Subject: Disinfection robot for our hospital and office contracts

Hello,

We clean hospitals, clinics and offices, and need a mobile robot that drives through rooms by itself and disinfects them with a dry fog. We expect to take 100 a year. It is a middle-priced product, so cost matters, but not at the expense of reliability.

It carries 16 litres of water-based disinfectant, puts out at least 2.5 litres an hour and fogs for about 4 hours on a charge. The fog should carry some 3 m. The fog head must rise by at least 200 mm for work, within 15 seconds, and stay up if the power fails. Passers-by will knock it: allow 40 N sideways on the raised head.

The robot travels at up to 1 m/s, climbs 5 degrees and crosses 15 mm door sills. It must turn on the spot in a 700 mm aisle. Parked, it may be 1.4 m high at most, and no more than 65 kg with an empty tank. It has to fit our present charging docks: 54.6 V through two contacts at the rear, 40 mm apart and 132 mm above the floor.

People work around it. It must notice them and the edges of stairs, have an emergency stop, and hold itself on a slope without power. Staff must still be able to wheel a dead robot away. They will also lean on whatever they push it by, so allow 500 N downward there.

Staff fill it by hand from a canister, standing in front of it, and read a touch screen while standing. Spilled or leaking liquid must not reach the electrics. Battery and air filter must be changeable on site with the robot on its wheels.

Regards,
Head of equipment

The designer's answer:

**A footprint set by the aisle**

Turning in 700 mm decides the plan. The base is 450 x 512 mm with rounded corners, and safety edges stand 9 mm proud round the front and the back. With the drive axle in the middle, the furthest corner swings at 309 mm, so the robot needs 617 mm. An axle 150 mm behind the middle would steer well on fewer castors, but its front corners would sweep about 875 mm.

I estimate 60.5 kg empty and 76.5 kg (750 N) filled. The tank stands directly on the body floor, just above the base, to keep the liquid low.

**Keeping grip on a sill**

Two driven wheels and four castors would lose traction on uneven floors if all were rigid, so the drive wheels are sprung. Each spring gives 6.6 N/mm x 17 mm = 112 N. With about 37 N of wheel and arm, the pair presses with 298 N and the castors carry the rest.

At a 15 mm sill, the front castors (75 mm wheels, about 266 N together when they trail) need 266 x 30/22.5 = 355 N of push. A vertical slide gives 0.7 x 298 = 209 N on a dry floor, which is too little. I choose a trailing arm, hinged 94 mm ahead of the axle and 78 mm above the floor. Forward pull then adds 78/94 = 0.83 of itself to the wheel load, and the grip becomes 0.7 x (298 + 295) = 415 N.

The price is that braking and reversing unload the wheels. The arms are milled from aluminium 6061 and turn on 12 mm stainless pins in plain bushes.

The bought hub motors give 8.5 N m rated and 25.5 N m peak. The sill takes 355 x 0.07/2 = 12.4 N m each, briefly. A 5 degree slope takes 65 N plus about 15 N of rolling drag, or 2.8 N m each. At 136 rpm a 140 mm wheel runs at 1 m/s.

**Making fog from a tank that empties**

An ultrasonic atomiser needs a steady depth of liquid. Inside the tank the level would fall by nearly 180 mm, so the atomiser sits in its own chamber above. A pump feeds the chamber, and an overflow pipe holds the depth at 65 mm and returns the excess. The bought unit makes 3 l/h.

A fan blows the fog up a 63 mm riser. A 50 mm tube hangs from the head and slides inside the riser through a lip seal, so condensate runs back to the chamber. With the head raised, the tube still reaches 26 mm below the seal.

**Raising the head**

A belt lift would need a brake to hold the roughly 2.3 kg of mast and head. A Tr12 x 3 screw locks itself. At 0.3 N m and 30% efficiency it lifts 2π x 0.3 x 0.3/0.003 = 188 N against 23 N of weight plus seal friction. At 500 rpm it rises 25 mm/s.

Two 12 mm rods stand in one plane with the screw, so their friction does not tilt the carriage. An acetal ring on the top plate is the mast's upper bearing. At full height the carriage bushes are only 60 mm below it, so a 40 N knock at the outlets becomes 40 x 373/60 = 249 N at the bushes. The worse rod takes 183 N and sees 42 MPa.

**A frame of plates and posts**

At 100 a year I avoid large tools. Laser-cut steel and aluminium plates are stacked on turned aluminium posts; a welded frame would need a jig and machining afterwards to bring the lift's seats true.

The skirts and body shells are vacuum-formed 3 mm ABS, which needs one-sided moulds and tapered walls. Injection moulds of that size would not pay. Small fixings, door, filler well and head are sintered PA12, which allows undercuts. The lenses are printed resin. The HDPE tank is rotationally moulded, and its PVC lid is routed. Chamber and hood are moulded in ABS with 1 degree of draft, because they must be tight and smooth; they are the pieces whose moulds weigh most on this volume.

**The handle bypasses the covers**

A person leaning with 500 N must not load ABS. The 22 x 2 mm aluminium tube, taken as a beam between its feet, sees 500 x 329/4 = 41 N m, or 71 MPa against about 170 for 6063-T6. Each cast foot stands through the shell on a 6 mm steel bracket under the top plate. Its front leg pulls with about 230 N and its rear leg presses with 480 N, which puts about 63 MPa in the bracket.

The highest stress I find is in the body floor, where the posts step sideways. In 3 mm of S235 it would be about 187 MPa against 235, and up to twice that with the load near one end of the handle. The floor is therefore 4 mm of S355: 187 x (3/4)² = 105 MPa, or at most 210 MPa against 355. With its centre of mass taken over the axle, the empty robot does not tip: 500 N x 60 mm = 30 N m, against 593 N x 151 mm = 90 N m.

**Stopping, seeing and staying dry**

Spring-applied brakes of 4 N m per wheel hold 114 N; the slope needs 65 N. One lever on the back opens both through cables. The red button drops the contactor for wheels and atomiser, and cuts lift, pump and fan.

A lidar looks out through the gap between base and body, a depth camera sits above the door, and four sensors watch for stairs. Full speed is allowed only when lidar and camera see clear floor beyond the 0.7 m reserved for a wet stop. A safety edge alone protects only at about 0.1 m/s, so reversing is held to that, and the back has an edge of its own on the hub drivers' reverse-limit inputs.

A foam kerb makes the body floor a tray, which drains through a gutter to the rear. The harness passes from base to body in one sleeve that stands 15 mm above the underside of the body floor and is sealed at both plates. No cable enters the mast.

**Building and servicing it**

The base is built upward from the floor plate: castors, power board, drive arms, then the deck, which loads the springs. Tank, fogger and lift follow as groups built aside, then electronics, covers and head. The battery goes in near the end, before the front and rear skirts.

For a battery change, two screws free the front skirt and two thumb screws free the stop; the pack slides out forward. Four screws open the rear hatch to filter, fan and chamber.

**Check against the brief**

- Turning in 700 mm: met, 617 mm.
- Parked height: met, 1,245 mm.
- Empty mass: to be weighed. I estimate 60.5 kg, against 65 kg.
- Tank: met, 17.3 litres to the brim.
- Fog output: to be tested. The atomiser is rated at 3 l/h, but some of the fog condenses on its way and runs back. At 1.7 MHz its drops are about 3 µm, a dry fog; how well it disinfects must be tested too.
- Fog reach of 3 m: to be tested. The outlets total about 790 mm² against 1,660 mm² in the tube.
- Running time: to be tested. A 24 Ah pack would give 1,152 Wh/290 W = 3.97 h when new, and less as it ages. The pack therefore has 48 V x 31 Ah = 1,488 Wh, of which 80% still gives 1,190 Wh/290 W = 4.1 h. The 290 W must be measured before packs are ordered, as an aged one has only 0.1 h in reserve.
- Head: met, 250 mm in 10 s, self-locking. The lift is strong enough for the 40 N knock, but stability is to be tested: the knock tips with 40 N x 1.43 m = 57 N m, and the empty robot resists with only 593 N x 0.12 m = 71 N m when its castors point inward. The far drive wheel's spring makes the robot lean first, so it must be tested with the castors like that; only if it tips must they stand further out. The ring's 0.5 mm play also lets the raised head rock by about 3.6 mm.
- Speed and slope: met, with 136 rpm of the hub motors' 300 and 2.8 N m of their rated 8.5.
- 15 mm sill: to be tested forwards. On a damp floor it needs a run, and the drive wheels themselves need one even on a dry floor. Backwards from standing: missed, since grip falls to about 130 N. It must turn and take sills forwards with a run; if it stops on one, staff must lay a loose ramp before they push. The ramp isn't in the model yet; it must come with the robot, be 450 mm wide and rise 15 mm in 150, so that the push stays below 75 N plus 15 N of drag. Against the bare sill, 750 N x 0.177 m/1.1 m = 121 N at the handle tips it over its front castors, which need 355 N to climb. Is that acceptable?
- Holding without power: met on a dry floor, 114 N against 65 N. Facing downhill on a damp one it takes a friction of 65/(298 - 0.83 x 65) = 0.27, to be tested; if it slips, the drive wheels need stiffer springs.
- Wheeling away: met on the flat, with about 15 N of drag; at a sill it stays open until there is a ramp.
- Handle load: met by calculation; to be tested, also nearer one end. There one side may take nearly everything: up to 2 x 105 = 210 MPa against 355 in the body floor, and 2 x 63 = 126 MPa against 235 in the bracket.
- Dock: to be tested. The contacts are 40 mm apart at 132 mm, but the rear edge stands 6 mm further out than they do, between 97 and 114 mm above the floor. The dock must reach them without pressing it, so it must be tried on one of your docks.
- Emergency stop: met, a red button high on the back.
- Driving by itself: not shown. Sensors and computer are in the model; the software isn't, and must be proved in rooms like yours.
- People and stairs: to be tested. The safety edges alone protect only at about 0.1 m/s, the limit for reversing. The rear one must stop the robot within 6 mm, before the charging contacts touch. Down a 5 degree slope, a 0.7 m stop from 1 m/s takes at least 76.5/(2 x 0.7) + 65 - 15 = 105 N, against about 130 N of grip when dry and less when damp, so a lower speed for slopes must be set before release.
- Filling and screen: met. The door opens at the front between about 605 and 890 mm, and the screen's centre is at 1,026 mm.
- Leaks: tray and seals are provided; to be tested.
- Battery and filter on site: met.
- Cost and reliability: not costed, and no service life is worked out; both are due before you order.

design.py (build123d, millimetres) builds the pieces and their assembly, and ends with product, the parts list, where each made piece names the folder of its shop programs. Part 1 of 5:

FILE: design.py
"""Indoor disinfection robot: a two-wheel base, a 16 litre tank, an ultrasonic fogger and a lifting mist head."""

import math
from functools import cache

from build123d import *


# ---------------------------------------------------------------- skin
# A section is (z, half width, front y, rear y, fullness); a pair of them makes a tapering wall.
WALL, SEAM, BOND = 3, 1, 0.2  # formed ABS shells, the gap between two of them, a line of adhesive
PAINTED_WALL = WALL + 0.15  # under the head of a screw
RING_POINTS = 72
SKIRT_Z, BASE_TOP, BODY_Z, CORE_TOP, SHOULDER_TOP = 40, 260, 299, 1065, 1081
BASE_WALL = ((SKIRT_Z, 225, -256, 256, 5), (BASE_TOP, 225, -256, 256, 5))
BASE_RIM = (BASE_TOP, 213, -226, 226, 4.6)
CRESCENT = [(0, 166), (15, 170), (30, 186), (45, 218), (60, 240), (90, 247)]  # degrees from either end, height of the bevel's foot
JACKET = ((BODY_Z, 214, -230, 228, 4.6), (1000, 192, -202, 202, 3.9))
CORE = ((530, 191, -209, 190, 3.5), (CORE_TOP, 166, -168, 158, 3.3))
# Degrees from the front, height of the collar's outer edge, height of its inner edge.
COLLAR = [(0, 457, 530), (15, 464, 537), (30, 505, 568), (45, 612, 655), (60, 732, 765), (75, 832, 860), (90, 918, 941), (102, 980, 996), (112, 1000, 1012), (180, 1000, 1012)]
SHOULDER_R, EASE = 14, 4  # the shoulder's round; how far the collar's edges are broken
FRONT_SEAM, REAR_SEAM, SKIRT_SEAM = -100, 88, 150  # y of the upright seams
SEAM_STRIP_W, SEAM_STRIP_T, SEAM_STRIP_Z = 20, 1.5, {FRONT_SEAM: (320, 1025), REAR_SEAM: (320, 990)}  # behind the body's seams

# ---------------------------------------------------------------- outer details
ARCH_Z, ARCH_R, ARCH_FLOOR_R, ARCH_X, WHEEL_COVER_R, WHEEL_COVER_X = 75, 138, 114, 214, 88, 223
RING_LIGHT_Z, RING_LIGHT_D, RING_LIGHT_W = 88, 84, 7
LIGHT_H, CENTRE_LIGHT_L, CENTRE_LIGHT_Z, CORNER_LIGHT_L, CORNER_LIGHT_X, CORNER_LIGHT_Z = 14, 62, 134, 68, 137, 78
EDGE_Z, EDGE_H, EDGE_PROUD = 97, 17, 9  # safety edges round the front and the back
FRONT_SONARS, REAR_SONARS, SONAR_D = [(0, 70), (-150, 152), (150, 152)], [(-135, 145), (135, 145)], 18
CONTACTS, CONTACT_D, CONTACT_H, CONTACT_STUD = [(-20, 132), (20, 132)], 14, 3, 14  # for the dock
VENT_Y, VENT_Z, VENT_W, VENT_H, VENT_R, VENT_DEEP, VENT_SLOPE = -50, 662, 50, 205, 14, 4, 30
VENT_RIM = 1  # the vent's sloping side ends in a land
INTAKES, INTAKE_D, INTAKE_PITCH = 6, 24, 31  # behind the louvres
DOOR_Z, DOOR_HALF, DOOR_FLANK_R, DOOR_TIP_R, DOOR_RISE = 740, 64, 240, 40, 185  # the shield: where its flanks begin, and its top above that
DOOR_GAP, DOOR_SUNK, DOOR_T, DOOR_RIM_T, DOOR_RIB = 1.5, 5, 3, 5, 10
U_OUTER = [(50, 12), (43, -38), (26, -83), (0, -100)]  # half of the lit U, in the door's plane
U_INNER = [(45, 12), (35, -34), (19, -72), (0, -84)]
WINDOW_L, WINDOW_H, WINDOW_V = 76, 14, 175  # the depth camera's window
SCREEN_AT, SCREEN_LEAN, SCREEN_W, SCREEN_H, SCREEN_T, HOUSING_T = (0, -214, 1026), 20, 266, 159, 8, 15
NECK_W, NECK_H, NECK_Z, NECK_HOLE = 186, 104, 998, 24
NECK_SCREWS = [(x, z) for x in (-70, 70) for z in (968, 1024)]
HANDLE_D, HANDLE_WALL, HANDLE_ROOT = 22, 2, (175, 101, 998)
HANDLE_LEAN, HANDLE_SPLAY, HANDLE_RISE, HANDLE_R, HANDLE_FOOT_L, HANDLE_SPIGOT = 42, 13, 164, 100, 46, 30
MAST_Y, MAST_D, MAST_WALL, MAST_L = 60, 95, 2.5, 390
HEAD_R, HEAD_WALL, BOWL_H, OUTLET_H, OUTLET_R, DOME_H = 102, 2.5, 32, 17, 97, 56
BOWL_PROFILE = [(50, 0), (78, 6), (96, 15), (HEAD_R, BOWL_H)]
DOME_PROFILE = [(HEAD_R, 0), (90, 24), (68, 43), (40, 53), (0, DOME_H)]
NOZZLES, NOZZLE_D, NOZZLE_R = (-30, 90, 210), 16, 81  # degrees from the front
HEAD_SCREW_R, NOZZLE_BORE, OUTLETS, OUTLET_SLOT = 76, 12, 6, (16, 5)
OUTLET_WALL, HEAD_LIP_H, HEAD_LIP_T, HEAD_PLAY = 3, 4, 2, 0.3  # dome and ring each hang a lip into the piece below
STOP_AT, BUTTON_AT, SOCKET_AT, RELEASE_AT = (0, 952), (70, 958), (75, 400), (-45, 490)  # x, z on the back
GRILLE_X, GRILLE_Z, GRILLE_L, GRILLE_W, GRILLE_PITCH, GRILLE_SLOTS = 75, 850, 70, 5, 12, 6
SERVICE_Z, SERVICE_W, SERVICE_H, SERVICE_R, SERVICE_LAP = 675, 264, 180, 12, (10, 22)  # the opening to the fogger, and how far its hatch overlaps it
SERVICE_SCREW, SERVICE_BOSS_D, SERVICE_BOSS_H, SERVICE_PLAY = (100, 102), 18, 10, 0.05
INLET_Z, INLET_SLOTS = 688, 5  # the fog fan's own inlet in that hatch
PULL_V, PULL_W, PULL_H, PULL_DEEP, PULL_LIP, PULL_WALL = -115, 30, 15, 14, 4, 1.5  # the door's finger pull

# ---------------------------------------------------------------- base frame
PITCH = {3: 0.5, 4: 0.7, 5: 0.8, 6: 1, 8: 1.25}
CLEAR = {3: 3.4, 4: 4.5, 5: 5.5, 6: 6.6, 8: 9}
TAP_DEPTH = {6: 16, 8: 22}
PILOT, TAPPING_CLEAR = 2.8, 3.9  # for 3.5 thread-forming screws


def both(x, y):
    """A place and its mirror image across the robot."""
    return [(-x, y), (x, y)]


def pairs(places):
    """Places on the right, each after its mirror image."""
    return [at for place in places for at in both(*place)]


def corners(x, y, about=(0, 0)):
    return [(about[0] + i * x, about[1] + j * y) for j in (-1, 1) for i in (-1, 1)]


def circle_of(radius, count, start=0, about=(0, 0)):
    return [(about[0] + radius * math.cos(a), about[1] + radius * math.sin(a)) for a in (math.radians(start + 360 * k / count) for k in range(count))]


FLOOR_Z, FLOOR_T, FLOOR_W, FLOOR_L, FLOOR_R = 40, 4, 418, 498, 3
FLOOR_TONGUE, FLOOR_SHOULDER = 103, 132  # x and y beyond which its corners are cut away for the castors
FLOOR_TOP = FLOOR_Z + FLOOR_T
EDGE_BREAK = 0.3  # round floor plate and body floor, which a hand reaches from below; it is cut but left undrawn
POST_D, POST_L = 20, 208
DECK_Z, DECK_T, COVER_T, COVER_TAPE_T, COVER_EAVES, TAPE_T = FLOOR_TOP + POST_L, 5, 2, 4, 1.5, 1
DECK_TOP = DECK_Z + DECK_T
COVER_Z = DECK_TOP + COVER_TAPE_T
BASE_POSTS = corners(180, 100)
CASTOR_X, CASTOR_Y, CASTOR_H, CASTOR_D, CASTOR_TRAIL, CASTOR_PLATE_T, CASTOR_WELL_D = 145, 176, 100, 75, 25, 2.5, 132
CASTORS, CASTOR_HOLES = corners(CASTOR_X, CASTOR_Y), corners(30, 25)
BRIDGE_T, BRIDGE_POST_D, BRIDGE_POST_L = 6, 16, CASTOR_H - FLOOR_TOP
BRIDGE_TOP = CASTOR_H + BRIDGE_T
BRIDGE_OUTLINE, BRACKET_X = [(207, 111), (213, 150), (213, 168), (186, 213), (100, 241)], 83  # its right half; in front the battery passes between two brackets
BRACKET_POSTS = [(196, 120), (93, 231), (93, 121)]
BRIDGE_POSTS, FRONT_POSTS = pairs(BRACKET_POSTS[:2]), pairs([(x, -y) for x, y in BRACKET_POSTS])
CONVERTER_EARS, SIDE_UNIT_EARS, RESISTORS, CONTACTOR_AT = 34, 22, both(128, CASTOR_Y), (162, CASTOR_Y)
WHEEL_X, WHEEL_D, WHEEL_W, AXLE_D, AXLE_FLATS, AXLE_BORE = 185, 140, 40, 17, 12, 7.5
BRAKE_D, BRAKE_W, BRAKE_HUB_D, BRAKE_HUB_L, BRAKE_LEVER = 84, 18, 44, 6, 60
BRAKE_FACE, BRAKE_RING_D, BRAKE_RING_W, BRAKE_CABLE_R, BRAKE_STOP, BRAKE_THROW = -WHEEL_W / 2 - 1, 76, 4, 55, 32, 15  # the release ring turns 15 degrees
RELEASE_DRUM_D, RELEASE_TURN, RELEASE_LEVER, RELEASE_PEG, RELEASE_STOP, RELEASE_CABLES, BOWDEN_D = 18, 90, 60, 22, 50, (-8, -14), 5  # pulls both cables 14
AXLE_Z = WHEEL_D / 2
# Each wheel trails on an arm. Pull presses it down by PIVOT_Z / -PIVOT_Y of the pull; braking hands its load to the castors.
CARRIER_X, CARRIER_W, CARRIER_H, CARRIER_Z, CARRIER_NOSE, CARRIER_TAIL, AXLE_SLOT = 128, 30, 30, 65, 14, 26, 17.2
CARRIER_TOP = CARRIER_Z + CARRIER_H
PIVOT_Y, PIVOT_Z, PIVOT_D, PIVOT_L, PIVOT_PLAY, DROOP, BUMP = -94, 78, 12, 60, 0.2, 7, 3  # the last two in degrees
PIVOT_JOURNAL_D, PIVOT_SEAT_D, PIVOT_GROOVE_D, PIVOT_GROOVE_W, PIVOT_THREAD, PIVOT_LEAD_IN = PIVOT_D - 0.02, PIVOT_D + 0.03, 10, 6.2, 14, 0.5
PIVOT_BLOCK_L, PIVOT_BLOCK_T, PIVOT_BLOCK_CROWN, PIVOT_SCREW = 32, 14, 14, 9
CLAMP_T, CLAMP_L, CLAMP_SCREWS = 8, 48, corners(8, 15)
GUIDE_D, BUSH_OD, BUSH_L, BUSH_FLANGE = 12, 14, 15, 1
PIVOT_FACE = CARRIER_W / 2 + PIVOT_PLAY + BUSH_FLANGE
PIVOT_SCREWS = [at for x, _ in both(CARRIER_X, 0) for at in corners(PIVOT_FACE + PIVOT_BLOCK_T / 2, PIVOT_SCREW, (x, PIVOT_Y))]
BUFFER_D, BUFFER_H, BUFFER_STUD, BUFFER_THREAD, DROOP_BUFFERS = 20, 15, 8, 10, both(CARRIER_X, -56)
SPRING_OD, SPRING_WIRE, SPRING_COILS, SPRING_FREE, SPRING_L = 28, 3, 8, 72, 55  # 6.6 N/mm and 112 N as fitted: the castors keep half of the empty robot's weight
SPRING_POSTS, SPRING_POST_D, SPRING_POST_Z, DECK_POSTS = both(CARRIER_X, 0), 30, CARRIER_TOP + SPRING_L, both(CARRIER_X, 52)
BUMP_Z = PIVOT_Z + (BUFFER_D / 2 - PIVOT_Y) * math.sin(math.radians(BUMP)) + (CARRIER_TOP + BUFFER_H - PIVOT_Z) * math.cos(math.radians(BUMP))
SPRING_POST_L, SPRING_SPIGOT_L = DECK_Z - SPRING_POST_Z, round(SPRING_POST_Z - BUMP_Z, 1)
BATTERY_W, BATTERY_L, BATTERY_H, PAD_W, PAD_H, PAD_T, PAD_SQUEEZED = 150, 284, 128, 80, 20, 6, 4
BATTERY_REAR = 110  # y; the pack reaches forward from here
BATTERY_FRONT = BATTERY_REAR - BATTERY_L
BOX_T, BOX_R, BOX_PLAY, BOX_FOOT, BOX_TAB_W, BOX_TAB_H, BOX_L = 1.5, 1.5, 0.5, 20, 100, 28, 190
BOX_SCREWS, BATTERY_PLUG_AT, BATTERY_PLUG = corners(88, 70), (-45, 150), (44, 18, 16)  # x, z on the pack's front face
BATTERY_STOP_W, BATTERY_STOP_H, BATTERY_STOP_FOOT, BATTERY_STOP_T = 120, 30, 30, 3  # with this angle off, the battery slides out forward
BATTERY_STOP_SCREWS, CONNECTOR, SKIRT_CONNECTORS = both(45, BATTERY_FRONT - 19), (40, 18, 14), both(90, -150)
DROP_SENSOR_X, DROP_SENSOR = 115, (12, 20, 16)
SLEEVE_AT, SLEEVE_D, SLEEVE_BORE, SLEEVE_SPIGOT, SLEEVE_DAM, SLEEVE_EDGE, SLEEVE_PLAY = (0, 188), 45, 34, 40, 15, 1, 1.6  # the last for an O-ring 40 x 2 at each shoulder
SLEEVE_HOLE = SLEEVE_SPIGOT + 0.4
SPACER_L = BODY_Z - DECK_TOP
LIDAR_AT, LIDAR_W, LIDAR_H, LIDAR_CABLE_AT, GROMMET_D = (0, -160), 56, 41, (-108, -116), 12
LIDAR_SCREWS = corners(20, 20, LIDAR_AT)
BUFFER_BORE = GUIDE_D - 0.8
TIES, TIE_BUNDLE, TIE_W, TIE_T, TIE_HEAD, TIE_HOLE, TIE_EYE_T = corners(90, 70), 18, 3.6, 1.2, (6.4, 8.8, 4.6), 4.4, 1.8
TIE_EYE, TIE_DROP = TIE_BUNDLE / 2 + TIE_HEAD[2] + TIE_HOLE, (TIE_BUNDLE + TIE_T + TIE_HEAD[0]) / 2  # from the bundle's axis to the screw and to the deck
TIE_SCREWS = [(x - math.copysign(TIE_EYE, x), y) for x, y in TIES]
TERMINAL_D, TERMINAL_T, TERMINAL_NECK, TERMINAL_BARREL = 8, 0.75, 7, 3.3
SIDE_BLOCK_Y, END_BLOCK_Y, SIDE_LUG_Y, SIDE_LUG_H, SIDE_LUG_SCREW = 100, 162, 50, 30, 26
BLOCK_W, BLOCK_DEEP, BLOCK_H, BLOCK_SCREW, FOOT_DEEP, FOOT_PEG = 20, 18, 12, 11, 22, 14
SKIRT_LUG_DEEP, SKIRT_LUG_LEAN, SKIRT_LUG_NOSE, SKIRT_FOOT_NOSE, NOSE_H, TONGUE_LEAD_IN, TONGUE_PLAY = 24, 18, 7.8, 3.6, 3.5, 3, 0.3
END_BLOCK_H, END_SCREW_Z, INSERT_SUNK = 24, 17, 0.3
POWER_BOARD_AT, POWER_BOARD_L, POWER_BOARD_W, BOARD_T, STANDOFF_H = (0, 170), 200, 100, 1.6, 10
POWER_BOARD_HOLES = corners(94, 44) + [(0, -44), (0, 44)]
POWER_PLUGS = {
    "battery": (-26, -34), "contactor": (-4, -5), "left hub": (20, -34), "right hub": (40, -34), "atomiser": (62, -34), "dock": (-81, -26), "socket": (-81, -10),
    "charge": (-54, -36), "12 V": (-80, 24), "24 V": (-59, 24), "left hub data": (-35, 24), "left resistor": (-15, 24), "right hub data": (50, 24),
    "right resistor": (70, 24), "coil": (-82, 41), "key": (-70, 41), "edge": (-54, 41), "lights": (-35, 41), "sonars": (-17, 41), "trunk": (28, 40), "release": (66, 41),
}

# ---------------------------------------------------------------- body frame, tank and fogger
BODY_FLOOR_T, PLATE_T = 4, 4
TANK_Z = BODY_Z + BODY_FLOOR_T
SHELF_Z = TANK_Z + POST_L
SHELF_TOP = SHELF_Z + PLATE_T
LIFT_Z = SHELF_TOP + POST_L
LIFT_TOP = LIFT_Z + PLATE_T
UPRIGHT_L = 315
TOP_Z = LIFT_TOP + UPRIGHT_L
TOP_TOP = TOP_Z + PLATE_T
TANK_POSTS, MID_POSTS, UPRIGHTS = corners(152, 152), corners(145, 110), corners(125, 80)
TIE_HOLES, SHELF_CONNECTOR = pairs([(126, 163), (138, 163)]), (-80, 157)
SHELF_W, LIFT_PLATE_W, LIFT_PLATE_FRONT, LIFT_PLATE_REAR = 340, 320, -126, 156
FOOT_H, FOOT_LEAN, PEG_D, PEG_L, LUG_H, LUG_LEAN, LUG_DEEP, LUG_SCREW, HANG = 20, 2, 6, 4, 12, 3.5, 26, 17, 8
TANK_W, TANK_R, TANK_H, TANK_EDGE, TANK_WALL, TANK_RIB_R, TANK_RIB_H = 330, 72, 188, 10, 5, 14, 4
TANK_RIB_L, SUMP_AT, SUMP_D, SUMP_H, SUMP_HOLE, SUMP_THREAD = 220, (-110, 122), 22, 6, 18, 13.16  # G1/4, ISO 228
ELBOW_HEX_H, ELBOW_DROP, ELBOW_REACH, ELBOW_SEAT, ELBOW_BORE, DRAIN_D, DRAIN_WALL = 5.5, 16.5, 27, 6, 7, 10, 1
COCK_Y, COCK_Z, COCK_BORE, COCK_SEAT, COCK_TAIL, COCK_EAR_T = 238, TANK_Z - SUMP_H - ELBOW_DROP, 8, -22, 34, 3  # its wings and hose tail stand behind the body
COCK_EARS = both(17.5, -31)
COCK_SCREWS, DRAIN_SLOT_W, DRAIN_SLOT_RUN = [(SUMP_AT[0] + x, COCK_Y + y) for x, y in COCK_EARS], 36, 18
GUTTER_W, GUTTER_H, GUTTER_WALL, GUTTER_FALL, GUTTER_Z, GUTTER_Y = 44, 7.5, 1.5, 2.5, COVER_Z + COVER_T + 0.5, (98, 230)
TRAY_KERB, KERB_R, KERB_W, KERB_H = (333, 380), 20, 6, 6
HATCH_Y, HATCH_W, HATCH_L, HATCH_R, HATCH_SEAT = -20, 204, 228, 25, 21
LID_Z, LID_T, TANK_GASKET_T, GASKET_LINE, GASKET_GROOVE_W, GASKET_GROOVE_H = TANK_Z + TANK_H, 12, 6, 5.5, 10, 4.4
LID_TOP, INSERT_POCKET, LID_SCREW_LINE = LID_Z + LID_T, 9.5, 15  # lines are measured from the hatch's edge
LID_SCREWS = [(x, HATCH_Y + v) for x, _ in both(HATCH_W / 2 + LID_SCREW_LINE, 0) for v in (-84, -28, 28, 84)]
LID_SCREWS += [(x, HATCH_Y + k * (HATCH_L / 2 + LID_SCREW_LINE)) for k in (-1, 1) for x in (-70, 0, 70)]
TANK_PADS, TANK_PAD, TANK_PAD_T = both(95, HATCH_Y), (20, 60), 12
FILLER_AT, FILLER_D, FILLER_WALL, FILLER_L, PIPE_SEAL_WALL = (0, -102), 50, 2.5, 75, 5
FILLER_TOP, TANK_PROBE_AT = LID_Z + FILLER_L, (-56, -56)
CHAMBER_Y, CHAMBER_W, CHAMBER_L, CHAMBER_H, CHAMBER_R, CHAMBER_FLOOR, FLANGE_W = 75, 230, 130, 125, 20, 3, 10
DRAFT, CHAMBER_SCREWS, CHAMBER_PROBE_AT = 1, corners(96, 47, (0, CHAMBER_Y)), (-20, 58)  # x and height of the probe on its back
WALL_FILLET, HOOD_FILLET, ROOT_FILLET = WALL / 2, 2, 0.8  # where the mouldings' walls meet, and at the hood's ribs
OVERFLOW_AT, OVERFLOW_D, LIQUID_DEPTH, WEEP_D = (68, 55), 50, 65, 2.5
PUMP_Z, PUMP_D, PUMP_H, FEED_D, FEED_WALL, FEED_L, BARB_D, BARB_L, BARB_BORE = 310, 38, 55, 12, 2, 210, 8.8, 14, 6
ATOMISER_AT, ATOMISER_EARS, ATOMISER_BOSS_H = (-35, CHAMBER_Y), 46, 12
HOOD_GASKET_T, HOOD_GASKET_SQUEEZED, HOOD_T, CONE_D, CONE_H, SOCKET_H, DUCT_L = 3, 2, 4, 96, 26, 20, 10
HOOD_Z = SHELF_TOP + CHAMBER_H + HOOD_GASKET_SQUEEZED
HOOD_SCREWS = pairs([(x, CHAMBER_Y + 69) for x in (32, 92)])  # along its rear edge; its front edge lies under the keeper
HOOD_RIB_T, HOOD_RIB_H, HOOD_RIB_X, HOOD_RIB_Y, KEEPER_L, KEEPER_T, KEEPER_LIP = 2.4, 10, 56, 132, 190, 3, 4
FAN_AT, FAN_W, FAN_T, FAN_BORE = (79, 100), 60, 25, 57  # at the far end from the atomiser's fountains
FAN_SCREWS, FAN_TOP = corners(25, 25, FAN_AT), HOOD_Z + HOOD_T + FAN_T
INLET_H, INLET_RUN, INLET_WALL, INLET_FLANGE, FILTER_W, FILTER_H, FILTER_T, FILTER_PROUD = 34, 60, 2, 3, 72, 50, 15, 4
HOOD_GLANDS, HOOD_PORT_D, HOOD_PORT_H = [(-75, 122), (92, 35)], 18, 9  # for the atomiser's lead and the pump's
RISER_D, RISER_WALL, RISER_L = 63, 2, 368
RISER_Z = HOOD_Z + HOOD_T + CONE_H
# The fog tube hangs from the head and slides inside the riser, so that what condenses runs back to the chamber and the mast stays dry.
FOG_D, FOG_WALL, FOG_L, FOG_TOP, FOG_LEAD_IN = 50, 2, 365, 6, 1
COLLAR_H, COLLAR_SPIGOT, COLLAR_BORE, GROOVE_D, GROOVE_W = 14, 10, FOG_D + 0.6, 55, 4  # for a lip seal 50 x 55

# ---------------------------------------------------------------- lift and electronics
STROKE, LEAD, LEAD_SCREW_D, LEAD_SCREW_Y = 250, 3, 12, -24  # Tr12 x 3, ISO 2904
# The guide rods stand in one plane with the lead screw, so that their friction does not tilt the carriage.
RODS, ROD_SPIGOT_D, ROD_SPIGOT_L, ROD_SPIGOT_PLAY, ROD_WASHER_T, LIFT_BUFFER_T = both(78, LEAD_SCREW_Y), 10, 3.5, 0.02, 3, 12
CARRIAGE_Z, CARRIAGE_H, CARRIAGE_R, CARRIAGE_WING, CARRIAGE_NOSE, MAST_SEAT = 740, 40, 56, 26, 42, 30
GUIDE_RING_D, GUIDE_RING_H, GUIDE_RING_BORE, GUIDE_RING_RELIEF, GUIDE_RING_LAND, GUIDE_RING_SCREWS = 125, 16, MAST_D + 0.5, 98, 10, circle_of(56, 3, 90)
NUT_D, NUT_SCREWS = 22, corners(11, 11)
MAST_Z = CARRIAGE_Z + CARRIAGE_H - MAST_SEAT
HEAD_Z = MAST_Z + MAST_L
MAST_SCREWS, MAST_SCREW_IN, MAST_PIN_HOLE = (45, 135), 10, 4.2  # degrees from +x; from either end of the tube
BLOCK_D, BLOCK_T, BEARING_OD, BEARING_W, BLOCK_BORE = 60, 20, 22, 7, 19  # two bearings 608
DRIVE_SCREWS, MOTOR_SCREWS, MOTOR_GAP, MOTOR_PLATE_T, MOTOR_BOSS = circle_of(25, 4, 45), circle_of(14, 4), 40, 4, 22
DOWELS, DOWEL_D, DOWEL_L = circle_of(25, 2), 5, 12
MOTOR_Z = LIFT_Z - BLOCK_T - MOTOR_GAP - MOTOR_PLATE_T
COUPLING_Z, COUPLING_SCREWS = MOTOR_Z + 9, [(3, 5), (2.5, 25)]  # radius of each shaft's flat, height
TRAY_Y, TRAY_T, TRAY_R, TRAY_W, TRAY_FOOT, TRAY_TAB_W = 128, 3, 3, 250, 28, 24
TRAY_TABS, TRAY_SCREWS = (-40, 40), [(x, 147) for x in (-100, 0, 100)]
CONTROL_AT, CONTROL_L, CONTROL_W = (55, 822), 130, 110  # x, z on the tray
CONTROL_HOLES = corners(60, 50) + [(0, -50), (0, 50)]
CONTROL_PLUGS = {
    "trunk": (-30, -45), "pump": (23, -47), "fan": (34, -47), "door light": (45, -47), "computer": (56, -24), "lift": (-57, 30),
    "tank level": (57, 14), "chamber level": (57, 30), "button": (-44, 47), "stop": (-22, 47), "upper limit": (20, 47), "lower limit": (38, 47),
}
COMPUTER_AT, SPEAKERS = (-70, 820), both(75, 915)
COMPUTER_SCREWS, SPEAKER_EARS = corners(35, 64), both(39, 0)
LIMITS = [(-24, CARRIAGE_Z + 2), (-24, CARRIAGE_Z + CARRIAGE_H + STROKE - 2)]  # x, z: each trips on the carriage's leading edge, 2 before the buffer
LIMIT_SCREWS = [(-10, 0), (0, 0)]
TRAY_CABLE_HOLES = [(28, z + up) for (_, z), up in zip(LIMITS, (12, -12))]
WELL_BACK, WELL_WALL, WELL_TOP, WELL_BLOCK_Y, WELL_SLOPE, FUNNEL_D, FUNNEL_H, WELL_SOCKET = -68, 2, 883, -100, 15, 60, 8, 12
WELL_LIP, WELL_LIP_TOP, WELL_STRIP_T, WELL_STRIP_SQUEEZED = 9, 870, 6, 4
HINGE_V, HINGE_R, CHEEK_X, DOOR_SWING, FRICTION_T, FRICTION_SQUEEZED = 151, 5, 68, 100, 4, 3
PIN_D, PIN_L, PIN_THREAD = 4, 149, 8
HINGE_DEEP, WELL_CABLE_AT = DOOR_SUNK + HINGE_R, (-42, 862)
BROW_Z, CAMERA_Y, CAMERA_Z, CAMERA_TILT, CAMERA_H, CAMERA_SCREWS = 902, -149, 910, 20, 25, (-22.5, 22.5)  # it looks down; two M3 in its back
HANDLE_POSTS, HANDLE_LEG_D, HANDLE_SEAT_Z = [(141, 66), (120, 113)], 14, TOP_Z - BRIDGE_POST_L
HEEL_LEGS, HEEL_W, HEEL_Z, HEEL_H, HEEL_TOE, FOOT_FILLET = [(0, 0), (67, 19)], 24, 22, 12, 11, 1  # from the seat of a foot's front leg, x along the tube
HANDLE_BRACKET = [(138, 75), (131, 68), (131, 56), (151, 56), (182, 95), (182, 109), (142, 167), (127, 167), (127, 123), (111, 123), (111, 103), (138, 92)]
SHOULDER_SCREWS, SHOULDER_WALL, WIPER_D, WIPER_H = both(50, -95) + both(105, 15), 2.5, 103, 6
WIPER_Z = SHOULDER_TOP + 1.5 - WIPER_H


# ================================================================ features

UP = (Align.CENTER, Align.CENTER, Align.MIN)


def boss(d, z0, z1, places=((0, 0),), mode=Mode.ADD):
    with Locations(*[(x, y, z0) for x, y in places]):
        Cylinder(d / 2, z1 - z0, align=UP, mode=mode)


def bore(d, z0, z1, places=((0, 0),)):
    boss(d, z0, z1, places, Mode.SUBTRACT)


def block(xs, ys, zs, mode=Mode.ADD):
    with Locations((min(xs), min(ys), min(zs))):
        Box(*(abs(b - a) for a, b in (xs, ys, zs)), align=Align.MIN, mode=mode)


def holes(d, places):
    with Locations(*places):
        Circle(d / 2, mode=Mode.SUBTRACT)


def turned(*profile):
    """A solid of revolution about z through points (radius, z)."""
    return Solid.revolve(Face(Wire.make_polygon([(r, 0, z) for r, z in profile])), 360, Axis.Z)


def hoop(inner, outer, z0, z1):
    return turned((inner, z0), (outer, z0), (outer, z1), (inner, z1))


def tapped_hole(m, depth):
    """A blind thread from z = 0 down: chamfer, thread, two pitches of core hole and the drill's point."""
    core, end = (m - PITCH[m]) / 2, -depth - 2 * PITCH[m]
    return turned((0, 0), (m / 2 + 0.3, 0), (m / 2, -0.3), (m / 2, -depth), (core, -depth), (core, end), (0, end - 0.6 * core))


def drafted(d, z0, z1, places, mode=Mode.ADD):
    """A round boss or hole of diameter d at z0, which narrows toward z1."""
    narrow = d / 2 - abs(z1 - z0) * math.tan(math.radians(DRAFT))
    with Locations(*places):
        add(turned((0, z0), (d / 2, z0), (narrow, z1), (0, z1)), mode=mode)


def pin_at(place, d, z0, z1):
    """A cylinder along the z axis of a place."""
    return place * Solid.make_cylinder(d / 2, z1 - z0, Plane.XY.offset(z0))


def facing(point, way):
    return Location(Plane(point, z_dir=way))


def slab(xs=(-400, 400), ys=(-400, 400), zs=(0, 1300)):
    return Solid.make_box(*(b - a for a, b in (xs, ys, zs)), Plane((xs[0], ys[0], zs[0])))


# ================================================================ skin

ANGLES = [(90 - 360 * k / RING_POINTS) % 360 - 180 for k in range(RING_POINTS)]  # from the front; a ring starts on the left flank


def read(rows, x, column=1):
    """A smooth curve through a table's rows, level at both ends."""
    xs, ys = [r[0] for r in rows], [r[column] for r in rows]
    rates = [(d - c) / (b - a) for a, b, c, d in zip(xs, xs[1:], ys, ys[1:])]
    slopes = [0, *(2 * p * q / (p + q) if p * q > 0 else 0 for p, q in zip(rates, rates[1:])), 0]
    k = max(i for i in range(len(xs) - 1) if xs[i] <= x)
    h = xs[k + 1] - xs[k]
    t = (x - xs[k]) / h
    return (1 + 2 * t) * (1 - t) ** 2 * ys[k] + t * (1 - t) ** 2 * h * slopes[k] + t * t * (3 - 2 * t) * ys[k + 1] + t * t * (t - 1) * h * slopes[k + 1]


def on_section(section, angle, inside=0):
    z, half, front, rear, n = section
    s, c = math.sin(math.radians(angle)), math.cos(math.radians(angle))
    r = (abs(s) ** n + abs(c) ** n) ** (-1 / n)
    return Vector((half - inside) * r * s, (front + rear) / 2 - ((rear - front) / 2 - inside) * r * c, z)


def at_height(p, q, z):
    return p + (q - p) * ((z - p.Z) / (q.Z - p.Z))


def ring(wall, height, inside=0):
    """Points round a wall, at one height or at a height that follows the angle from the front."""
    return [at_height(*(on_section(s, a, inside) for s in wall), height(abs(a)) if callable(height) else height) for a in ANGLES]


def ring_edges(points):
    """A ring as a front and a rear half that run into each other smoothly."""
    half = RING_POINTS // 2
    at = lambda k: points[k % RING_POINTS]
    heading = lambda k: ((at(k + 1) - at(k - 1)) * 8 - (at(k + 2) - at(k - 2))) * (half / 12)
    steps = [k / half for k in range(half + 1)]
    return [
        Edge.make_spline([at(k) for k in range(start, start + half + 1)], [heading(start), heading(start + half)], parameters=steps, scale=False)
        for start in (0, half)
    ]


def skin(rings):
    """The solid within ruled faces from ring to ring."""
    edges = [ring_edges(r) for r in rings]
    sides = [Face.make_surface_from_curves(a, b) for lower, upper in zip(edges, edges[1:]) for a, b in zip(lower, upper)]
    return Solid(Shell([Face(Wire(edges[0])), *sides, Face(Wire(edges[-1]))])).fix()


def inset(rings, depth):
    """The rings of a skin that lies depth further in, mitred at each crease."""
    moved = []
    for i, points in enumerate(rings):
        strips = list(zip(rings[max(i - 1, 0) : i + 1], rings[max(i, 1) : i + 2]))
        row = []
        for k, p in enumerate(points):
            along = points[(k + 1) % RING_POINTS] - points[k - 1]
            normals = [along.cross(b[k] - a[k]).normalized() for a, b in strips]
            way = normals[0] + normals[1] if len(normals) == 2 else Vector(normals[0].X, normals[0].Y, 0)
            row.append(p + way * (depth / way.dot(normals[0])))
        moved.append(row)
    return moved


def eased(crease, toward):
    """A ring a little way off a crease."""
    return [p + (q - p).normalized() * EASE for p, q in zip(crease, toward)]


def body_rings(past=0):
    foot, outer = ring(JACKET, BODY_Z - past), ring(JACKET, lambda a: read(COLLAR, a, 1))
    inner, top = ring(CORE, lambda a: read(COLLAR, a, 2)), ring(CORE, CORE_TOP + past)
    return [foot, eased(outer, foot), eased(outer, inner), eased(inner, outer), eased(inner, top), top]


def base_rings(past=0):
    foot = ring(BASE_WALL, lambda a: read(CRESCENT, min(a, 180 - a)))
    return [ring(BASE_WALL, SKIRT_Z - past), foot, [at_height(p, on_section(BASE_RIM, a), BASE_TOP + past) for p, a in zip(foot, ANGLES)]]


@cache
def body_room(depth):
    """All that lies deeper than depth under the body's skin; it runs on past both ends."""
    return skin(inset(body_rings(50), depth))


@cache
def base_room(depth):
    return skin(inset(base_rings(20), depth))


@cache
def body_wall():
    return skin(body_rings()) - body_room(WALL)


@cache
def base_wall():
    return skin(base_rings()) - base_room(WALL)


def on_skin(room, start, way):
    """Where a ray from inside leaves a room: the point and the outward normal."""
    point, normal = max(room.find_intersection_points(Axis(start, way)), key=lambda hit: hit[0].dot(Vector(way)))
    return point, normal * math.copysign(1, normal.dot(Vector(way)))


def through_wall(room, x, z, end):
    """A place on the inside of the front (end -1) or rear (end 1) wall; its z axis points out."""
    return facing(*on_skin(room, (x, 0, z), (0, end, 0)))


def bonded(room, start, way, seat, bond=BOND):
    """A block bonded to the inside of a wall: it stands upright on the height seat, its x axis points into the wall."""
    point, normal = on_skin(room, start, way)
    out = Vector(normal.X, normal.Y, 0).normalized()
    return Location(Plane(Vector(point.X, point.Y, seat) - out * bond, x_dir=out, z_dir=(0, 0, 1)))


@cache
def skirt_feet():
    """Of the front skirt, on the floor plate; the rear one's are these turned half round."""
    return [bonded(base_room(WALL), (x, 0, FLOOR_TOP + BLOCK_H / 2), (0, -1, 0), FLOOR_TOP, 0.1) for x in (-55, 55)]


@cache
def end_blocks():
    """On the castors' plates, behind the flanks of the front and the rear skirt."""
    return at_both_ends([bonded(base_room(WALL), (0, -END_BLOCK_Y, BRIDGE_TOP + END_SCREW_Z), (x, 0, 0), BRIDGE_TOP, 0) for x in (-1, 1)])


END_SCREW = facing((0, 0, END_SCREW_Z), (1, 0, 0))


def end_screws():
    return [place * END_SCREW for place in end_blocks()]


@cache
def drop_sensors():
    """Inside the front skirt, ahead of the castors."""
    return [bonded(base_room(WALL), (x, 0, FLOOR_TOP), (0, -1, 0), FLOOR_TOP) for x in (-DROP_SENSOR_X, DROP_SENSOR_X)]


@cache
def skirt_lugs():
    return [bonded(base_room(WALL), (x, 0, DECK_Z - BLOCK_H / 2), (0, -1, 0), DECK_Z - BLOCK_H) for x in (-50, 50)]


def side_blocks():
    """Of the side skirts, on the floors of their wheel arches."""
    return at_both_ends([Pos(ARCH_X - WALL - BOND, y, FLOOR_TOP) for y in (-SIDE_BLOCK_Y, SIDE_BLOCK_Y)])


def side_lugs():
    return [Pos(BASE_WALL[0][1] - WALL - BOND, y, DECK_Z - SIDE_LUG_H) for y in (-SIDE_LUG_Y, SIDE_LUG_Y)]


def high_screws():
    return behind(at_both_ends(side_lugs()), SIDE_LUG_SCREW)


def round_the_body(z, seat, bond=BOND):
    """Two places each on the front shell, the left and right side panel and the rear shell."""
    rays = [((x, 0, z), (0, -1, 0)) for x in (-70, 70)] + [((0, y, z), (x, 0, 0)) for x in (-1, 1) for y in (-55, 45)] + [((x, 0, z), (0, 1, 0)) for x in (-70, 70)]
    return [bonded(body_room(WALL), *ray, seat, bond) for ray in rays]


@cache
def shell_feet():
    return round_the_body(TANK_Z + FOOT_H / 2, TANK_Z)


@cache
def shell_lugs():
    return round_the_body(TOP_TOP + LUG_H / 2, TOP_TOP, 0.3)  # their flat faces need more adhesive where the wall curves


def behind(places, depth):
    """Where the screws or pegs of bonded blocks meet their plate."""
    return [tuple((place * Pos(-depth, 0, 0)).position)[:2] for place in places]


def at_both_ends(places):
    return places + [Rot(0, 0, 180) * place for place in places]


def arc_outline(points):
    """A plate's outline as arcs through a ring's points."""
    flat = [Vector(p.X, p.Y) for p in points[::2]]
    return Face(Wire([Edge.make_three_point_arc(flat[k], flat[k + 1], flat[(k + 2) % len(flat)]) for k in range(0, len(flat), 2)]))


def base_rim(inside):
    return arc_outline([on_section(BASE_RIM, a, inside) for a in ANGLES])


CORE_LEAN = math.atan2(CORE[1][2] - CORE[0][2], CORE[1][0] - CORE[0][0])
DOOR_PLANE = Plane(at_height(on_section(CORE[0], 0), on_section(CORE[1], 0), DOOR_Z), x_dir=(1, 0, 0), z_dir=(0, -math.cos(CORE_LEAN), math.sin(CORE_LEAN)))
SCREEN_PLANE = Plane(SCREEN_AT, x_dir=(1, 0, 0), z_dir=(0, -math.cos(math.radians(SCREEN_LEAN)), math.sin(math.radians(SCREEN_LEAN))))


def shield(grow, top):
    """The door's outline: straight sides, long flanks and a round tip."""
    drop = math.sqrt((DOOR_FLANK_R - DOOR_TIP_R) ** 2 - (DOOR_FLANK_R - DOOR_HALF) ** 2)
    tip, half = Vector(0, -drop), DOOR_HALF + grow
    meet = tip + (tip - Vector(DOOR_HALF - DOOR_FLANK_R, 0)).normalized() * (DOOR_TIP_R + grow)
    with BuildSketch() as outline:
        with BuildLine():
            Polyline((-half, 0), (-half, top), (half, top), (half, 0))
            for side in (-1, 1):
                TangentArc((side * half, 0), (side * meet.X, meet.Y), tangent=(0, -1))
            ThreePointArc((-meet.X, meet.Y), (0, -drop - DOOR_TIP_R - grow), meet)
        make_face()
        fillet(outline.vertices().group_by(Axis.Y)[-1], 8)
    return outline.sketch


def lit_u(grow):
    with BuildSketch() as band:
        with BuildLine():
            for half in (U_OUTER, U_INNER):
                Spline(*half, *[(-u, v) for u, v in half[-2::-1]])
            for side in (-1, 1):
                Line((side * U_OUTER[0][0], U_OUTER[0][1]), (side * U_INNER[0][0], U_INNER[0][1]))
        make_face()
        if grow:
            offset(amount=grow)
    return band.sketch


def neck_screws():
    return [through_wall(body_room(WALL), x, z, -1) for x, z in NECK_SCREWS]


def wall_place(start, way):
    """On the inside of the body's wall: x runs level along it, z points out."""
    point, normal = on_skin(body_room(WALL), start, way)
    return Location(Plane(point, x_dir=Vector(0, 0, 1).cross(normal), z_dir=normal))


def vent_place(side):
    return wall_place((0, VENT_Y, VENT_Z), (side, 0, 0))


def inlet_place():
    """On the inside of the service hatch."""
    return wall_place((GRILLE_X, 0, INLET_Z), (0, 1, 0)) * Pos(0, 0, WALL)


def release_place():
    return wall_place((RELEASE_AT[0], 0, RELEASE_AT[1]), (0, 1, 0))


def service_opening():
    """The hood passes through it with fan and duct."""
    with BuildSketch(Plane.XZ) as outline:
        with Locations((0, SERVICE_Z)):
            RectangleRounded(SERVICE_W, SERVICE_H, SERVICE_R)
    return outline.sketch


def service_screws():
    return [through_wall(body_room(WALL), x, z, 1) for x, z in corners(*SERVICE_SCREW, (0, SERVICE_Z))]


def panel_holes():
    """Places and diameters: stop button (IEC 60947-5-1, 22 mm), power button and GX16 socket."""
    return [(through_wall(body_room(WALL), *at, 1), d) for at, d in ((STOP_AT, 22.3), (BUTTON_AT, 19.2), (SOCKET_AT, 16.2))]


def rear_shell_holes():
    release = [(release_place(), 22.3), (release_place() * Pos(0, -RELEASE_PEG), 4.2)]
    return panel_holes() + release + [(place, CLEAR[4]) for place in service_screws()]


def service_hatch_holes():
    return [(place * Pos(0, 0, WALL), CLEAR[5]) for place in service_screws()]


def front_shell_holes():
    return [(place, TAPPING_CLEAR) for place in neck_screws()] + [(through_wall(body_room(WALL), 0, NECK_Z, -1), NECK_HOLE)]


def front_skirt_holes():
    spots = [(at, SONAR_D + 0.3) for at in FRONT_SONARS] + [((60, EDGE_Z + EDGE_H / 2 + 4), 4.5)]
    return [(through_wall(base_room(WALL), *at, -1), d) for at, d in spots] + [(place, CLEAR[4]) for place in end_screws()[:2]]


def rear_skirt_holes():
    spots = [(at, SONAR_D + 0.3) for at in REAR_SONARS] + [(at, CLEAR[5]) for at in CONTACTS] + [((-60, EDGE_Z + EDGE_H / 2 + 4), 4.5)]
    return [(through_wall(base_room(WALL), *at, 1), d) for at, d in spots] + [(place, CLEAR[4]) for place in end_screws()[2:]]


def drill_wall(spots):
    add([pin_at(place, d, -2, WALL + 2) for place, d in spots], mode=Mode.SUBTRACT)


LIGHTS = [((0, CENTRE_LIGHT_Z), CENTRE_LIGHT_L), *((at, CORNER_LIGHT_L) for at in both(CORNER_LIGHT_X, CORNER_LIGHT_Z))]
GRILLE = [(x, GRILLE_Z + k * GRILLE_PITCH) for x in (-GRILLE_X, GRILLE_X) for k in range(GRILLE_SLOTS)]
INLET = [(GRILLE_X, INLET_Z + (k - (INLET_SLOTS - 1) / 2) * FILTER_H / INLET_SLOTS) for k in range(INLET_SLOTS)]
HANDLE_HOLE, HANDLE_HOLE_Z = HANDLE_LEG_D + 2, (HANDLE_SEAT_Z + 6, HANDLE_SEAT_Z + 30)


# ================================================================ shells and covers


def make_front_shell():
    with BuildPart() as shell:
        add(body_wall() & slab(ys=(-400, FRONT_SEAM - SEAM / 2)))
        extrude(Plane.XZ * Pos(0, DOOR_Z) * shield(0, DOOR_RISE), amount=300, dir=(0, -1, 0), mode=Mode.SUBTRACT)
        drill_wall(front_shell_holes())
    return shell.part


def make_rear_shell():
    way_in = service_opening()
    with BuildPart() as shell:
        add(body_wall() & slab(ys=(REAR_SEAM + SEAM / 2, 400)))
        with BuildSketch(Plane.XZ):  # cooling air and the speakers' sound
            with Locations(*GRILLE):
                SlotOverall(GRILLE_L, GRILLE_W)
        extrude(amount=-300, mode=Mode.SUBTRACT)
        extrude(way_in, amount=300, dir=(0, 1, 0), mode=Mode.SUBTRACT)
        drill_wall(rear_shell_holes())
        bore(HANDLE_HOLE, *HANDLE_HOLE_Z, pairs(HANDLE_SCREWS))
    return shell.part


def make_service_hatch():
    """Lies on the rear shell and comes off with four screws: behind it are the filter, the hood and the mist chamber."""
    half_w, half_h = SERVICE_W / 2 + SERVICE_LAP[0], SERVICE_H / 2 + SERVICE_LAP[1]
    blank = slab((-half_w, half_w), (0, 400), (SERVICE_Z - half_h, SERVICE_Z + half_h))
    with BuildPart() as cover:
        add((blank & body_room(-WALL - SERVICE_PLAY)) - body_room(-SERVICE_PLAY))
        with BuildSketch(Plane.XZ):
            with Locations(*INLET):
                SlotOverall(GRILLE_L, GRILLE_W)
        extrude(amount=-300, mode=Mode.SUBTRACT)
        drill_wall(service_hatch_holes())
    return cover.part


def make_hatch_boss():
    """Bonded behind the rear shell, with an insert M4."""
    with BuildPart() as part:
        boss(SERVICE_BOSS_D, -WALL, 0)
        boss(11, -SERVICE_BOSS_H, 0)
        bore(5, -SERVICE_BOSS_H, 0)
    return part.part


def vent_tray(grow, floor, top):
    """A body with the vent's outline at the skin, whose sides slope in."""
    wider = grow + (floor - WALL) / math.tan(math.radians(VENT_SLOPE))
    with BuildPart() as tray:
        with BuildSketch(Plane.XY.offset(floor)):
            RectangleRounded(VENT_W + 2 * wider, VENT_H + 2 * wider, VENT_R + wider)
        extrude(amount=top - floor, taper=VENT_SLOPE - 90)
    return tray.part


def vent_recess(side, depth):
    return vent_place(side) * vent_tray(depth / math.sin(math.radians(VENT_SLOPE)), WALL - VENT_DEEP - depth, WALL + 3)


def intake_holes(side):
    return [(vent_place(side) * Pos(0, (k - (INTAKES - 1) / 2) * INTAKE_PITCH, -VENT_DEEP), INTAKE_D) for k in range(INTAKES)]


@cache
def make_right_side_panel():
    with BuildPart() as panel:
        add(skin(body_rings()) & slab(xs=(0, 400), ys=(FRONT_SEAM + SEAM / 2, REAR_SEAM - SEAM / 2)))
        add(vent_recess(1, 0), mode=Mode.SUBTRACT)
        add(body_room(WALL) - vent_recess(1, WALL), mode=Mode.SUBTRACT)
        drill_wall(intake_holes(1))
    return panel.part


def make_left_side_panel():
    with BuildPart() as panel:
        add(make_right_side_panel())
        mirror(about=Plane.YZ, mode=Mode.REPLACE)
    return panel.part


def make_side_vent():
    """Louvres through which the body's cooling air comes in, taped into the panel's recess."""
    with BuildPart() as vent:
        add(vent_tray(-1, WALL - VENT_DEEP + TAPE_T - BOND, WALL - 0.4))
        extrude(vent.faces().sort_by(Axis.Z)[-1], amount=VENT_RIM)
        with BuildSketch(Plane.YZ):
            with GridLocations(9, 0, 19, 1), Locations((0, 1)):
                Rectangle(3.5, 12, rotation=-40)
        extrude(amount=VENT_W / 2 - 12, both=True, mode=Mode.SUBTRACT)
    return vent.part


def make_front_skirt():
    with BuildPart() as skirt:
        add(base_wall() & slab(ys=(-400, -SKIRT_SEAM - SEAM / 2)))
        with BuildSketch(Plane.XZ):
            for at, length in LIGHTS:
                with Locations(at):
                    SlotOverall(length, LIGHT_H)
        extrude(amount=300, mode=Mode.SUBTRACT)
        drill_wall(front_skirt_holes())
    return skirt.part


def make_rear_skirt():
    with BuildPart() as skirt:
        add(base_wall() & slab(ys=(SKIRT_SEAM + SEAM / 2, 400)))
        drill_wall(rear_skirt_holes())
    return skirt.part


def wheel_arch(depth):
    """The dish in the right flank with the wheel cover in its middle, taken depth further in."""
    dish = [(0, WHEEL_COVER_X, 0), (WHEEL_COVER_R - 22, WHEEL_COVER_X, -0.1), (WHEEL_COVER_R - 7, WHEEL_COVER_X - 3, -0.4), (WHEEL_COVER_R, ARCH_X, -0.4),
        (ARCH_FLOOR_R, ARCH_X, 0.2), (ARCH_R + 4, BASE_WALL[0][1] + 2, 0.2)]
    return facing((0, 0, ARCH_Z), (1, 0, 0)) * turned(*[(r + depth * shift, x - depth) for r, x, shift in dish], (ARCH_R + 5, 250), (0, 250))

def side_skirt_holes():
    """For the ring light's lead."""
    return [(facing((WHEEL_COVER_X - WALL, 0, RING_LIGHT_Z + (RING_LIGHT_D - RING_LIGHT_W) / 2), (1, 0, 0)), 4)]


def make_side_skirt():
    flank = slab(xs=(0, 400), ys=(-SKIRT_SEAM + SEAM / 2, SKIRT_SEAM - SEAM / 2))
    with BuildPart() as skirt:
        add(skin(base_rings()) & flank)
        add(wheel_arch(0), mode=Mode.SUBTRACT)
        add(base_room(WALL) - wheel_arch(WALL), mode=Mode.SUBTRACT)
        drill_wall(side_skirt_holes())
    return skirt.part


def wedge(deep, height, lean):
    """A block whose face at x = 0 leans in with the wall that it is bonded to."""
    run = height / 2 * math.tan(math.radians(lean))
    with BuildSketch(Plane.XZ) as side:
        Polygon((-deep, 0), (run, 0), (-run, height), (-deep, height), align=None)
    return side.sketch


def make_fixing_block():
    with BuildPart() as part:
        extrude(wedge(BLOCK_DEEP, BLOCK_H, 0), amount=BLOCK_W / 2, both=True)
        bore(5, 0, BLOCK_H, [(-BLOCK_SCREW, 0)])  # insert M4
    return part.part


def make_end_block():
    """Stays on the frame; an end skirt is screwed to its crowned face from outside."""
    with BuildPart() as part:
        with BuildSketch():
            with BuildLine():
                back = Polyline((-1, -BLOCK_W / 2), (-BLOCK_DEEP, -BLOCK_W / 2), (-BLOCK_DEEP, BLOCK_W / 2), (-1, BLOCK_W / 2))
                ThreePointArc(back @ 0, (0, 0), back @ 1)
            make_face()
        extrude(amount=END_BLOCK_H)
        bore(5, 0, INSERT_POCKET, [(-BLOCK_SCREW, 0)])  # inserts M4
        add(pin_at(END_SCREW, 5, -BLOCK_DEEP, 0), mode=Mode.SUBTRACT)
    return part.part


def make_skirt_foot():
    """Slides onto the floor plate; its nose hands a push on the skirt to the plate's edge."""
    tip, nose = -BLOCK_DEEP, -SKIRT_FOOT_NOSE
    with BuildPart() as part:
        with BuildSketch(Plane.XZ):
            Polygon((tip, TONGUE_LEAD_IN), (tip + 2 * TONGUE_LEAD_IN, 0), (nose, 0), (nose, -NOSE_H), (0, -NOSE_H), (0, BLOCK_H), (tip, BLOCK_H / 2), align=None)
        extrude(amount=BLOCK_W / 2, both=True)
    return part.part


def make_skirt_lug():
    """Slides under the deck until its nose lies at the deck's edge."""
    lean, tip, nose, top = math.tan(math.radians(SKIRT_LUG_LEAN)), -SKIRT_LUG_DEEP, -SKIRT_LUG_NOSE, BLOCK_H - TONGUE_PLAY
    wall = [((BLOCK_H / 2 - z) * lean, z) for z in (0, BLOCK_H + NOSE_H)]
    with BuildPart() as part:
        with BuildSketch(Plane.XZ):
            Polygon((tip, 0), *wall, (nose, BLOCK_H + NOSE_H), (nose, top), (tip + 2 * TONGUE_LEAD_IN, top), (tip, top - TONGUE_LEAD_IN), align=None)
        extrude(amount=BLOCK_W / 2, both=True)
    return part.part


def make_side_lug():
    """Reaches from under the side skirt's bevel to the deck."""
    deep = SIDE_LUG_SCREW + 6
    with BuildPart() as part:
        with BuildSketch(Plane.XZ):
            Polygon((0, 0), (0, 16), (-12, SIDE_LUG_H), (-deep, SIDE_LUG_H), (-deep, SIDE_LUG_H - BLOCK_H), (-20, SIDE_LUG_H - BLOCK_H), (-6, 0), align=None)
        extrude(amount=BLOCK_W / 2, both=True)
        bore(5, 0, SIDE_LUG_H, [(-SIDE_LUG_SCREW, 0)])  # insert M4
    return part.part


def make_shell_foot():
    """Its peg drops into the body floor."""
    with BuildPart() as part:
        extrude(wedge(FOOT_DEEP, FOOT_H, FOOT_LEAN), amount=BLOCK_W / 2, both=True)
        block((-FOOT_DEEP, -5), (-7, 7), (5, FOOT_H), Mode.SUBTRACT)
        boss(PEG_D, -PEG_L, 0, [(-FOOT_PEG, 0)])
        chamfer(part.edges().group_by(Axis.Z)[0], 1)
    return part.part


def make_shell_lug():
    with BuildPart() as part:
        extrude(wedge(LUG_DEEP, LUG_H, LUG_LEAN), amount=BLOCK_W / 2, both=True)
        block((-LUG_DEEP, -6), (-7, 7), (6, LUG_H), Mode.SUBTRACT)
        bore(5.5, 0, LUG_H, [(-LUG_SCREW, 0)])  # wide, to set the seams
    return part.part


def lens_back(x, z):
    """The flat back of a lens in the front skirt; its z axis points into the robot."""
    point, normal = on_skin(base_room(WALL), (x, 0, z), (0, -1, 0))
    return Location(Plane(point - normal * 8, x_dir=Vector(0, 0, 1).cross(normal), z_dir=-normal))


def skirt_lens(at, length):
    front = Plane.XZ * Pos(*at)
    with BuildPart() as lens:
        for grow, depth in ((-0.6, 0), (8, WALL + 0.1)):
            with BuildSketch(mode=Mode.PRIVATE) as slot:
                SlotOverall(length + grow, LIGHT_H + grow)
            add(Solid.extrude((front * slot.sketch).face(), (0, -300, 0)) & base_room(depth))
        split(bisect_by=Plane(lens_back(*at)), keep=Keep.BOTTOM)
    return lens.part


def make_centre_lens():
    return skirt_lens(*LIGHTS[0])


def make_corner_lens():
    return skirt_lens(*LIGHTS[2])


def make_charging_contact():
    with BuildPart() as contact:
        boss(CONTACT_D, 0, CONTACT_H)
        chamfer(contact.edges().group_by(Axis.Z)[-1], 1)
        add(turned((0, 0), (2.5, 0), (2.5, -0.5), (1.9, -0.5), (1.9, -2.5), (2.5, -2.5), (2.5, 0.6 - CONTACT_STUD), (1.9, -CONTACT_STUD), (0, -CONTACT_STUD)))  # stud M5 and its relief
    return contact.part


def deck_sheet(inside, thickness):
    with BuildPart() as sheet:
        with BuildSketch():
            add(base_rim(inside))
            holes(POST_D + 2, BASE_POSTS)
            holes(SLEEVE_D + 2, [SLEEVE_AT])
            holes(13, SPRING_POSTS)
            holes(17, DECK_POSTS)
            holes(9, high_screws())
            holes(GROMMET_D + 7, [LIDAR_CABLE_AT])
            with Locations(LIDAR_AT):
                RectangleRounded(LIDAR_W + 2, LIDAR_W + 2, 7, mode=Mode.SUBTRACT)
        extrude(amount=thickness)
    return sheet.part


def make_base_top_cover():
    """Reaches over the skirts' rims, so that what falls on it runs off outside."""
    return deck_sheet(-COVER_EAVES, COVER_T)


def make_cover_tape():
    """Bonds the cover to the whole deck: nothing creeps between them to the deck's edge."""
    return deck_sheet(WALL + 5, COVER_TAPE_T)


def shoulder(wall):
    """The core's wall, rounded over into the top."""
    radius, foot = SHOULDER_R - wall, CORE_TOP + SEAM
    turns = [math.radians(a) for a in (0, 18, 36, 54, 72)]
    rise = (SHOULDER_TOP - wall - foot + wall / 5) / math.sin(turns[-1])
    rings = [ring(CORE, foot - wall / 5 + rise * math.sin(t), wall + 1.4 * radius * (1 - math.cos(t))) for t in turns]
    return Solid.make_loft([Wire(ring_edges(r)) for r in rings])


def make_shoulder_cover():
    mast, seat = [(0, MAST_Y)], TOP_TOP + 4
    with BuildPart() as cover:
        add(shoulder(0) - shoulder(SHOULDER_WALL))
        boss(WIPER_D + 8, SHOULDER_TOP - 12, SHOULDER_TOP + 3, mast)
        boss(14, TOP_TOP, SHOULDER_TOP - 1, SHOULDER_SCREWS)
        for y in (-95, 15):  # ribs
            block((-135, 135), (y - 1, y + 1), (SHOULDER_TOP - 10, SHOULDER_TOP - 1))
        bore(MAST_D + 1.5, TOP_TOP, SHOULDER_TOP + 3, mast)
        bore(WIPER_D - 0.6, WIPER_Z, WIPER_Z + WIPER_H, mast)
        bore(WIPER_D - 3, WIPER_Z, SHOULDER_TOP + 3, mast)  # a lip keeps the wiper in
        bore(9, seat, SHOULDER_TOP + 1, SHOULDER_SCREWS)
        bore(CLEAR[4], TOP_TOP, seat, SHOULDER_SCREWS)
    return cover.part


HANDLE_PLANE = Plane((0, *HANDLE_ROOT[1:]), x_dir=(1, 0, 0), z_dir=(0, -math.cos(math.radians(HANDLE_LEAN)), math.sin(math.radians(HANDLE_LEAN))))
HANDLE_LEG = Vector(-math.sin(math.radians(HANDLE_SPLAY)), math.cos(math.radians(HANDLE_SPLAY)))  # the right one, in the handle's plane
HANDLE_LEG_L = (HANDLE_RISE - HANDLE_R * (1 + HANDLE_LEG.X)) / HANDLE_LEG.Y
HANDLE_TOP_L = 2 * (HANDLE_ROOT[0] + HANDLE_LEG.X * HANDLE_LEG_L - HANDLE_R * HANDLE_LEG.Y)
HANDLE_END = Vector(HANDLE_ROOT[0], 0) + HANDLE_LEG * HANDLE_FOOT_L
HANDLE_SOCKET = HANDLE_PLANE.location * facing(HANDLE_END, HANDLE_LEG)
HANDLE_WAY = Plane(HANDLE_SOCKET).z_dir
LEFT_FOOT, RIGHT_FOOT = (Location(Plane((side * HANDLE_ROOT[0], HANDLE_ROOT[1], HANDLE_SEAT_Z), x_dir=(side * HANDLE_WAY.X, HANDLE_WAY.Y, 0))) for side in (-1, 1))
HANDLE_SCREWS = [tuple((RIGHT_FOOT * Pos(*leg)).position)[:2] for leg in HEEL_LEGS]


def make_handle():
    """A tube that carries the collar on, in a loop above the back; in its own plane."""
    knee = Vector(HANDLE_ROOT[0], 0) + HANDLE_LEG * HANDLE_LEG_L
    with BuildPart() as handle:
        with BuildLine():
            for side in (1, -1):
                Line((side * HANDLE_END.X, HANDLE_END.Y), (side * knee.X, knee.Y))
                RadiusArc((side * knee.X, knee.Y), (side * HANDLE_TOP_L / 2, HANDLE_RISE), -side * HANDLE_R)
            Line((HANDLE_TOP_L / 2, HANDLE_RISE), (-HANDLE_TOP_L / 2, HANDLE_RISE))
        with BuildSketch(Plane(HANDLE_END, z_dir=HANDLE_LEG)):
            Circle(HANDLE_D / 2)
            Circle(HANDLE_D / 2 - HANDLE_WALL, mode=Mode.SUBTRACT)
        sweep()
    return handle.part
